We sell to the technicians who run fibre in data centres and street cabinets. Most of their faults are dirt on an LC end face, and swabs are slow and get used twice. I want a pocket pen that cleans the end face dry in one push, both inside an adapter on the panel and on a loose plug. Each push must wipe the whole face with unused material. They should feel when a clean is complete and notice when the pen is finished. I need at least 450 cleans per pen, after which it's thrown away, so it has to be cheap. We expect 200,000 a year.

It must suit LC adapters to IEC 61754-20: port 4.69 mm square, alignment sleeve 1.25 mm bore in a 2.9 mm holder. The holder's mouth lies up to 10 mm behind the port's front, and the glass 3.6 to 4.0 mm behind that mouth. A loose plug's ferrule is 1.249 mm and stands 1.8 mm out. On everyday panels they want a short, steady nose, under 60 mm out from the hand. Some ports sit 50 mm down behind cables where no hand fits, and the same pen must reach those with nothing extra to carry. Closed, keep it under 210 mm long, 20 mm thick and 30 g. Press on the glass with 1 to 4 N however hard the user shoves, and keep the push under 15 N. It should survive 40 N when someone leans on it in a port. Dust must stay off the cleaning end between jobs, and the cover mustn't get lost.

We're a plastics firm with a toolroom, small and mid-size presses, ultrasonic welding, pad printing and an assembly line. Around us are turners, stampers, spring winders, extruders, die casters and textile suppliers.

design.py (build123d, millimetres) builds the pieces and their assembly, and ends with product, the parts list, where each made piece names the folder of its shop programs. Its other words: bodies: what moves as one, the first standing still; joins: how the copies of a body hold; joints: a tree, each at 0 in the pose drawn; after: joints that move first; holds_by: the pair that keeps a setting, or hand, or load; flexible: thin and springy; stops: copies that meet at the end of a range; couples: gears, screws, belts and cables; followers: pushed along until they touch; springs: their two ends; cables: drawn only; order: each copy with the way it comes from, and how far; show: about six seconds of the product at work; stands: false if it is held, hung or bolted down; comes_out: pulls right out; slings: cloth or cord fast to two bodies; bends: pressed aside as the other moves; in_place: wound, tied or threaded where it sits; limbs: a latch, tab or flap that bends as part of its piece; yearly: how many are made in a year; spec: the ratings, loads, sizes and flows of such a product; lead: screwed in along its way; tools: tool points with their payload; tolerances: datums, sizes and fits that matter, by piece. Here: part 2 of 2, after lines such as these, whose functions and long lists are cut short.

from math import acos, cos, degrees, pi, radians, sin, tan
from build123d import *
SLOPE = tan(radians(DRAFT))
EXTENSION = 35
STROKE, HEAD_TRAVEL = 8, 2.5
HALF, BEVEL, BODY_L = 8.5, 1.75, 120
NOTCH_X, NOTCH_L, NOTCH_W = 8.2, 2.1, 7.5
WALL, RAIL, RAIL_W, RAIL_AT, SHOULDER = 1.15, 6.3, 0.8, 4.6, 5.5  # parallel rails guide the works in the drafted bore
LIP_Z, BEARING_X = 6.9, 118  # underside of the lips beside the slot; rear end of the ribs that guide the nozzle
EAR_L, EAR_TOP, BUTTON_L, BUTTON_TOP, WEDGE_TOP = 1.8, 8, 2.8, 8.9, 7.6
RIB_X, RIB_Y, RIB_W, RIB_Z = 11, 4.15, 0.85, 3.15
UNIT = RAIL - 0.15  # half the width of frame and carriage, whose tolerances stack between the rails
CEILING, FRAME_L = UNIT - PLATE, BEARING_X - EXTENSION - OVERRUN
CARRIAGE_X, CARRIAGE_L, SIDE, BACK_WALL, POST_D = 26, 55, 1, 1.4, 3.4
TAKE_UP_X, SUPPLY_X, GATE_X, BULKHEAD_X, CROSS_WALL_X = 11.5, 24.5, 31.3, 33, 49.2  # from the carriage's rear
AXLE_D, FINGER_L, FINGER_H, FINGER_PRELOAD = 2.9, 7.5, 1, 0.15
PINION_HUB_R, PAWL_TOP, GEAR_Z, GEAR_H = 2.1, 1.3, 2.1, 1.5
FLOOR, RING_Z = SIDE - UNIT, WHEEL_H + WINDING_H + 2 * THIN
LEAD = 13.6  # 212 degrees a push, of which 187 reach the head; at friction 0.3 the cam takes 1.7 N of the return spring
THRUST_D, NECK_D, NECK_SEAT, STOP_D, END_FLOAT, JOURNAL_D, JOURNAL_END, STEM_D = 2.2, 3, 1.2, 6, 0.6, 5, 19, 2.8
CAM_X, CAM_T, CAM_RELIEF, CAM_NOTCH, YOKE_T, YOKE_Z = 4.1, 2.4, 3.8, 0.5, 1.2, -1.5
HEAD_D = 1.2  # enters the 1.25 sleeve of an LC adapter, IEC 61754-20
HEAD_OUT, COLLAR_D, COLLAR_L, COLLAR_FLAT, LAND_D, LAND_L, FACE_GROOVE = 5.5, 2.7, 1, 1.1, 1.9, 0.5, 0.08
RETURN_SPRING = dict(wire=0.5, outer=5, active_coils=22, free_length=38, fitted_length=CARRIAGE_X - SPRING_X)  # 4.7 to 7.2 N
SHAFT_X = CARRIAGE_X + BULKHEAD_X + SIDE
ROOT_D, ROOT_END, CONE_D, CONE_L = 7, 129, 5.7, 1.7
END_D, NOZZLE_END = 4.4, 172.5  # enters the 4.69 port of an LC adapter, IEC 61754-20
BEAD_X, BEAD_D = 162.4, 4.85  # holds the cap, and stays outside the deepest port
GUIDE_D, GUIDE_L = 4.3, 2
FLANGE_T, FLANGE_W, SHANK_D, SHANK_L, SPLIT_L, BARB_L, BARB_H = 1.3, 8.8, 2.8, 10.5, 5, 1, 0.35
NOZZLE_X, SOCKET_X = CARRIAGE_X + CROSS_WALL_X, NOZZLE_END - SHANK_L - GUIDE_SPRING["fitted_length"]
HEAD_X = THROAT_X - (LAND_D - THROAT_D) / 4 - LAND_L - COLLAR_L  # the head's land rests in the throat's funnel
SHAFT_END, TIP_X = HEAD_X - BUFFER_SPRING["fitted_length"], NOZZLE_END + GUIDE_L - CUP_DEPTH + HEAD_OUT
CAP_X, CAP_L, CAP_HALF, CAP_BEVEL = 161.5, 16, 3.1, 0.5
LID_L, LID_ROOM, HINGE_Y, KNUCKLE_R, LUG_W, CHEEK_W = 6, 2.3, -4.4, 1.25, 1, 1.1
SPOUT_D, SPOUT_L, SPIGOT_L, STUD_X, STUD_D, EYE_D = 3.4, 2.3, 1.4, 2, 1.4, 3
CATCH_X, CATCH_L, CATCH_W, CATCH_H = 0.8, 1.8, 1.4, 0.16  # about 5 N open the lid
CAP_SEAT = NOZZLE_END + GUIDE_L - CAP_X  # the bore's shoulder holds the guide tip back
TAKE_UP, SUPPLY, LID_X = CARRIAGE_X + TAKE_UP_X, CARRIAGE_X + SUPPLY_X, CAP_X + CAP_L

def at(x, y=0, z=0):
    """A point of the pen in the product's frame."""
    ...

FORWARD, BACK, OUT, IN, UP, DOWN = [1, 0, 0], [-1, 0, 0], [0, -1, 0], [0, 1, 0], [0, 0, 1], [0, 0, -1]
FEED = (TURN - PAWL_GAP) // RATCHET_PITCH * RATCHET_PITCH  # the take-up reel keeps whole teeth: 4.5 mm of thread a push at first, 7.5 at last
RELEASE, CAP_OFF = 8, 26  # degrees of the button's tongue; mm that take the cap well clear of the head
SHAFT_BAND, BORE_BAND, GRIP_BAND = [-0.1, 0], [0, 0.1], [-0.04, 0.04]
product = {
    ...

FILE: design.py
    "order": [
        # The free thread has no step: it is needled through the barrel, led over the head and tied to Reel-1 before the nozzle goes on
        {"group": "supply", "steps": [{"put": ["Reel-2"]}, {"put": ["Thread-1"], "in_place": "wound"}]},
        {"group": "nozzle", "steps": [{"put": ["Nozzle-1"]}, {"put": ["Guide spring-1"], "from": FORWARD, "travel": 15},
                                      {"put": ["Guide tip-1"], "from": FORWARD, "travel": 11}]},
        {"group": "stem", "steps": [{"put": ["Shaft-1"]}, {"put": ["Cam collar-1"], "from": BACK, "travel": 6, "lead": -LEAD, "at": at(SHAFT_X)},
                                    {"put": ["Buffer spring-1"], "from": FORWARD, "travel": 10},
                                    {"put": ["Head-1"], "from": FORWARD, "travel": 15}, {"put": ["@nozzle"], "from": FORWARD, "travel": 110}]},
        {"put": ["Carriage-1"]},
        {"put": ["@stem"], "from": OUT, "travel": 15},
        {"put": ["@supply"], "from": OUT, "travel": 15},
        {"put": ["Reel-1"], "from": OUT, "travel": 15},
        {"put": ["Pinion-1"], "from": OUT, "travel": 10},
        {"put": ["Return spring-1"], "from": BACK, "travel": 20},
        {"put": ["Frame-1"], "from": OUT, "travel": 15},
        {"put": ["Housing-1"], "from": FORWARD, "travel": 185},
        {"put": ["End plug-1"], "from": BACK, "travel": 3},
        {"group": "cap", "steps": [{"put": ["Cap-1"]}, {"put": ["Cap lid-1"], "from": FORWARD, "travel": 8}]},
        {"put": ["@cap"], "from": FORWARD, "travel": CAP_OFF},
        {"put": ["Tether-1"], "in_place": "threaded"},
    ],
    "show": [{"move": {"uncap": CAP_OFF, "sheathe": HEAD_OUT}, "seconds": 0.7}, {"move": {"sheathe": 0, "buffer": 1.5}, "seconds": 0.4},
             {"move": {"push": STROKE, "pay out": FEED / 2}, "seconds": 1}, {"move": {"push": 0, "ratchet": FEED}, "seconds": 0.7},
             {"move": {"sheathe": HEAD_OUT, "buffer": 0}, "seconds": 0.3}, {"move": {"uncap": HEAD_OUT}, "seconds": 0.4},
             {"move": {"uncap": 0, "sheathe": 0}, "seconds": 0.3}, {"move": {"lid": 170}, "seconds": 0.6},
             {"move": {"button": RELEASE}, "seconds": 0.3}, {"move": {"extend": EXTENSION}, "seconds": 1.2}, {"move": {"button": 0}, "seconds": 0.3}],
    "spec": {"size": [183.5, 17.5, None], "grams": 25,
             "mates": [["Head-1", "LC alignment sleeve 1.25"], ["Nozzle-1", "LC port 4.69"], ["Cap-1", "LC ferrule 1.25"]],
             "swap": {"pull": BACK, "grip": "Housing-1", "tools": False},
             "work": [{"drive": "push", "by": "hand", "out": "spin", "travel": 180, "newtons": 1},
                      {"drive": "push", "by": "hand", "out": "wind", "travel": FEED, "newtons": 10}],
             "loads": [{"joint": "push", "newtons": 30}, {"on": "Guide tip-1", "newtons": 50, "way": BACK, "at": at(NOZZLE_END + GUIDE_L)}]},
    "tolerances": {
        "Housing": {"datums": [[BEARING_X, RAIL_AT, RAIL_AT], [BODY_L / 2, RAIL_AT, RAIL], [BODY_L / 2, RAIL, RAIL_AT]],
                    "features": [{"at": [NOTCH_X + EXTENSION - NOTCH_L / 2, NOTCH_W / 2 - 0.5, EAR_TOP - 0.4], "place": 0.2},
                                 {"at": [BODY_L / 2, RAIL_AT, -RAIL], "place": 0.1}, {"at": [BODY_L / 2, -RAIL, RAIL_AT], "place": 0.1}]},
        "Frame": {"datums": [[SUPPLY, 0, CEILING], [FRAME_L, 0, CEILING], [SUPPLY, -RIB_Y - RIB_W, RIB_Z + 1]],
                  "features": [{"at": [NOTCH_X - EAR_L / 2, NOTCH_W / 2 - 0.5, EAR_TOP - 0.4], "place": 0.25},
                               {"at": [SUPPLY, RIB_Y + RIB_W, RIB_Z + 1], "place": 0.1}, {"at": [SUPPLY, 0, UNIT], "place": 0.08}]},
        "Carriage": {"datums": [[CARRIAGE_L / 2, UNIT - SIDE / 2, CEILING], [STROKE - RETURN_SPRING["fitted_length"], 0, 0], [CARRIAGE_L / 2, SLOPE - UNIT, 1]],
                     "features": [{"at": [CARRIAGE_L / 2, 0, -UNIT], "place": 0.1},
                                  *[{"at": [x, AXLE_D / 2 + FLOOR * SLOPE, 0], "size": SHAFT_BAND} for x in (TAKE_UP_X, SUPPLY_X)]]},
        "Reel": {"features": [{"at": [0, 0, RING_Z / 2], "size": BORE_BAND}]},
        "Pinion": {"features": [{"at": [0, 0, GEAR_Z], "size": BORE_BAND}]},
        "Shaft": {"datums": [[JOURNAL_END - 1, JOURNAL_D / 2, 0], [0, THRUST_D / 2 - 0.15, 0]],
                  "features": [{"at": [x, d / 2, 0], "size": SHAFT_BAND}
                               for x, d in ((NECK_SEAT - 0.3, NECK_D), (JOURNAL_END - 1, JOURNAL_D), (3 * JOURNAL_END, STEM_D))]},
        "Cam collar": {"datums": [[-CAM_T / 2, 0, CEILING - 1]], "features": [{"at": [CAM_T / 2, 0, CEILING - 1], "place": 0.08}]},
        "Head": {"features": [{"at": [TIP_X - HEAD_X - 2, HEAD_D / 2, 0], "size": [-0.04, 0.03]}]},
        "Nozzle": {"features": [{"at": [NOZZLE_END - NOZZLE_X - 2, END_D / 2, 0], "size": GRIP_BAND}, {"at": [NOZZLE_END - NOZZLE_X - 1, 0, 0], "size": BORE_BAND},
                                {"at": [BODY_L - NOZZLE_X, ROOT_D / 2, 0], "size": SHAFT_BAND},
                                {"at": [BEAD_X - NOZZLE_X + 0.05, BEAD_D / 2, 0], "size": GRIP_BAND}]},
        "Guide tip": {"features": [{"at": [0, 0, 0], "size": BORE_BAND}, {"at": [-2, SHANK_D / 2, 0], "size": SHAFT_BAND}]},
        "Cap": {"features": [{"at": [CAP_L + SPOUT_L / 2, 0, 0], "size": [-0.03, 0.04]}, {"at": [CAP_SEAT - 2, 0, 0], "size": GRIP_BAND},
                             {"at": [CAP_L + CATCH_X - 0.05, LID_ROOM + CATCH_H, 0], "place": 0.05}]},
        "Cap lid": {"datums": [[0, CAP_HALF - 0.4, 0], [LID_L / 2, LID_L / 2 * SLOPE - LID_ROOM, 0]],
                    "features": [{"at": [LID_L / 2, LID_ROOM - LID_L / 2 * SLOPE, 0], "place": 0.05}]},
    },
    "stands": False,
}
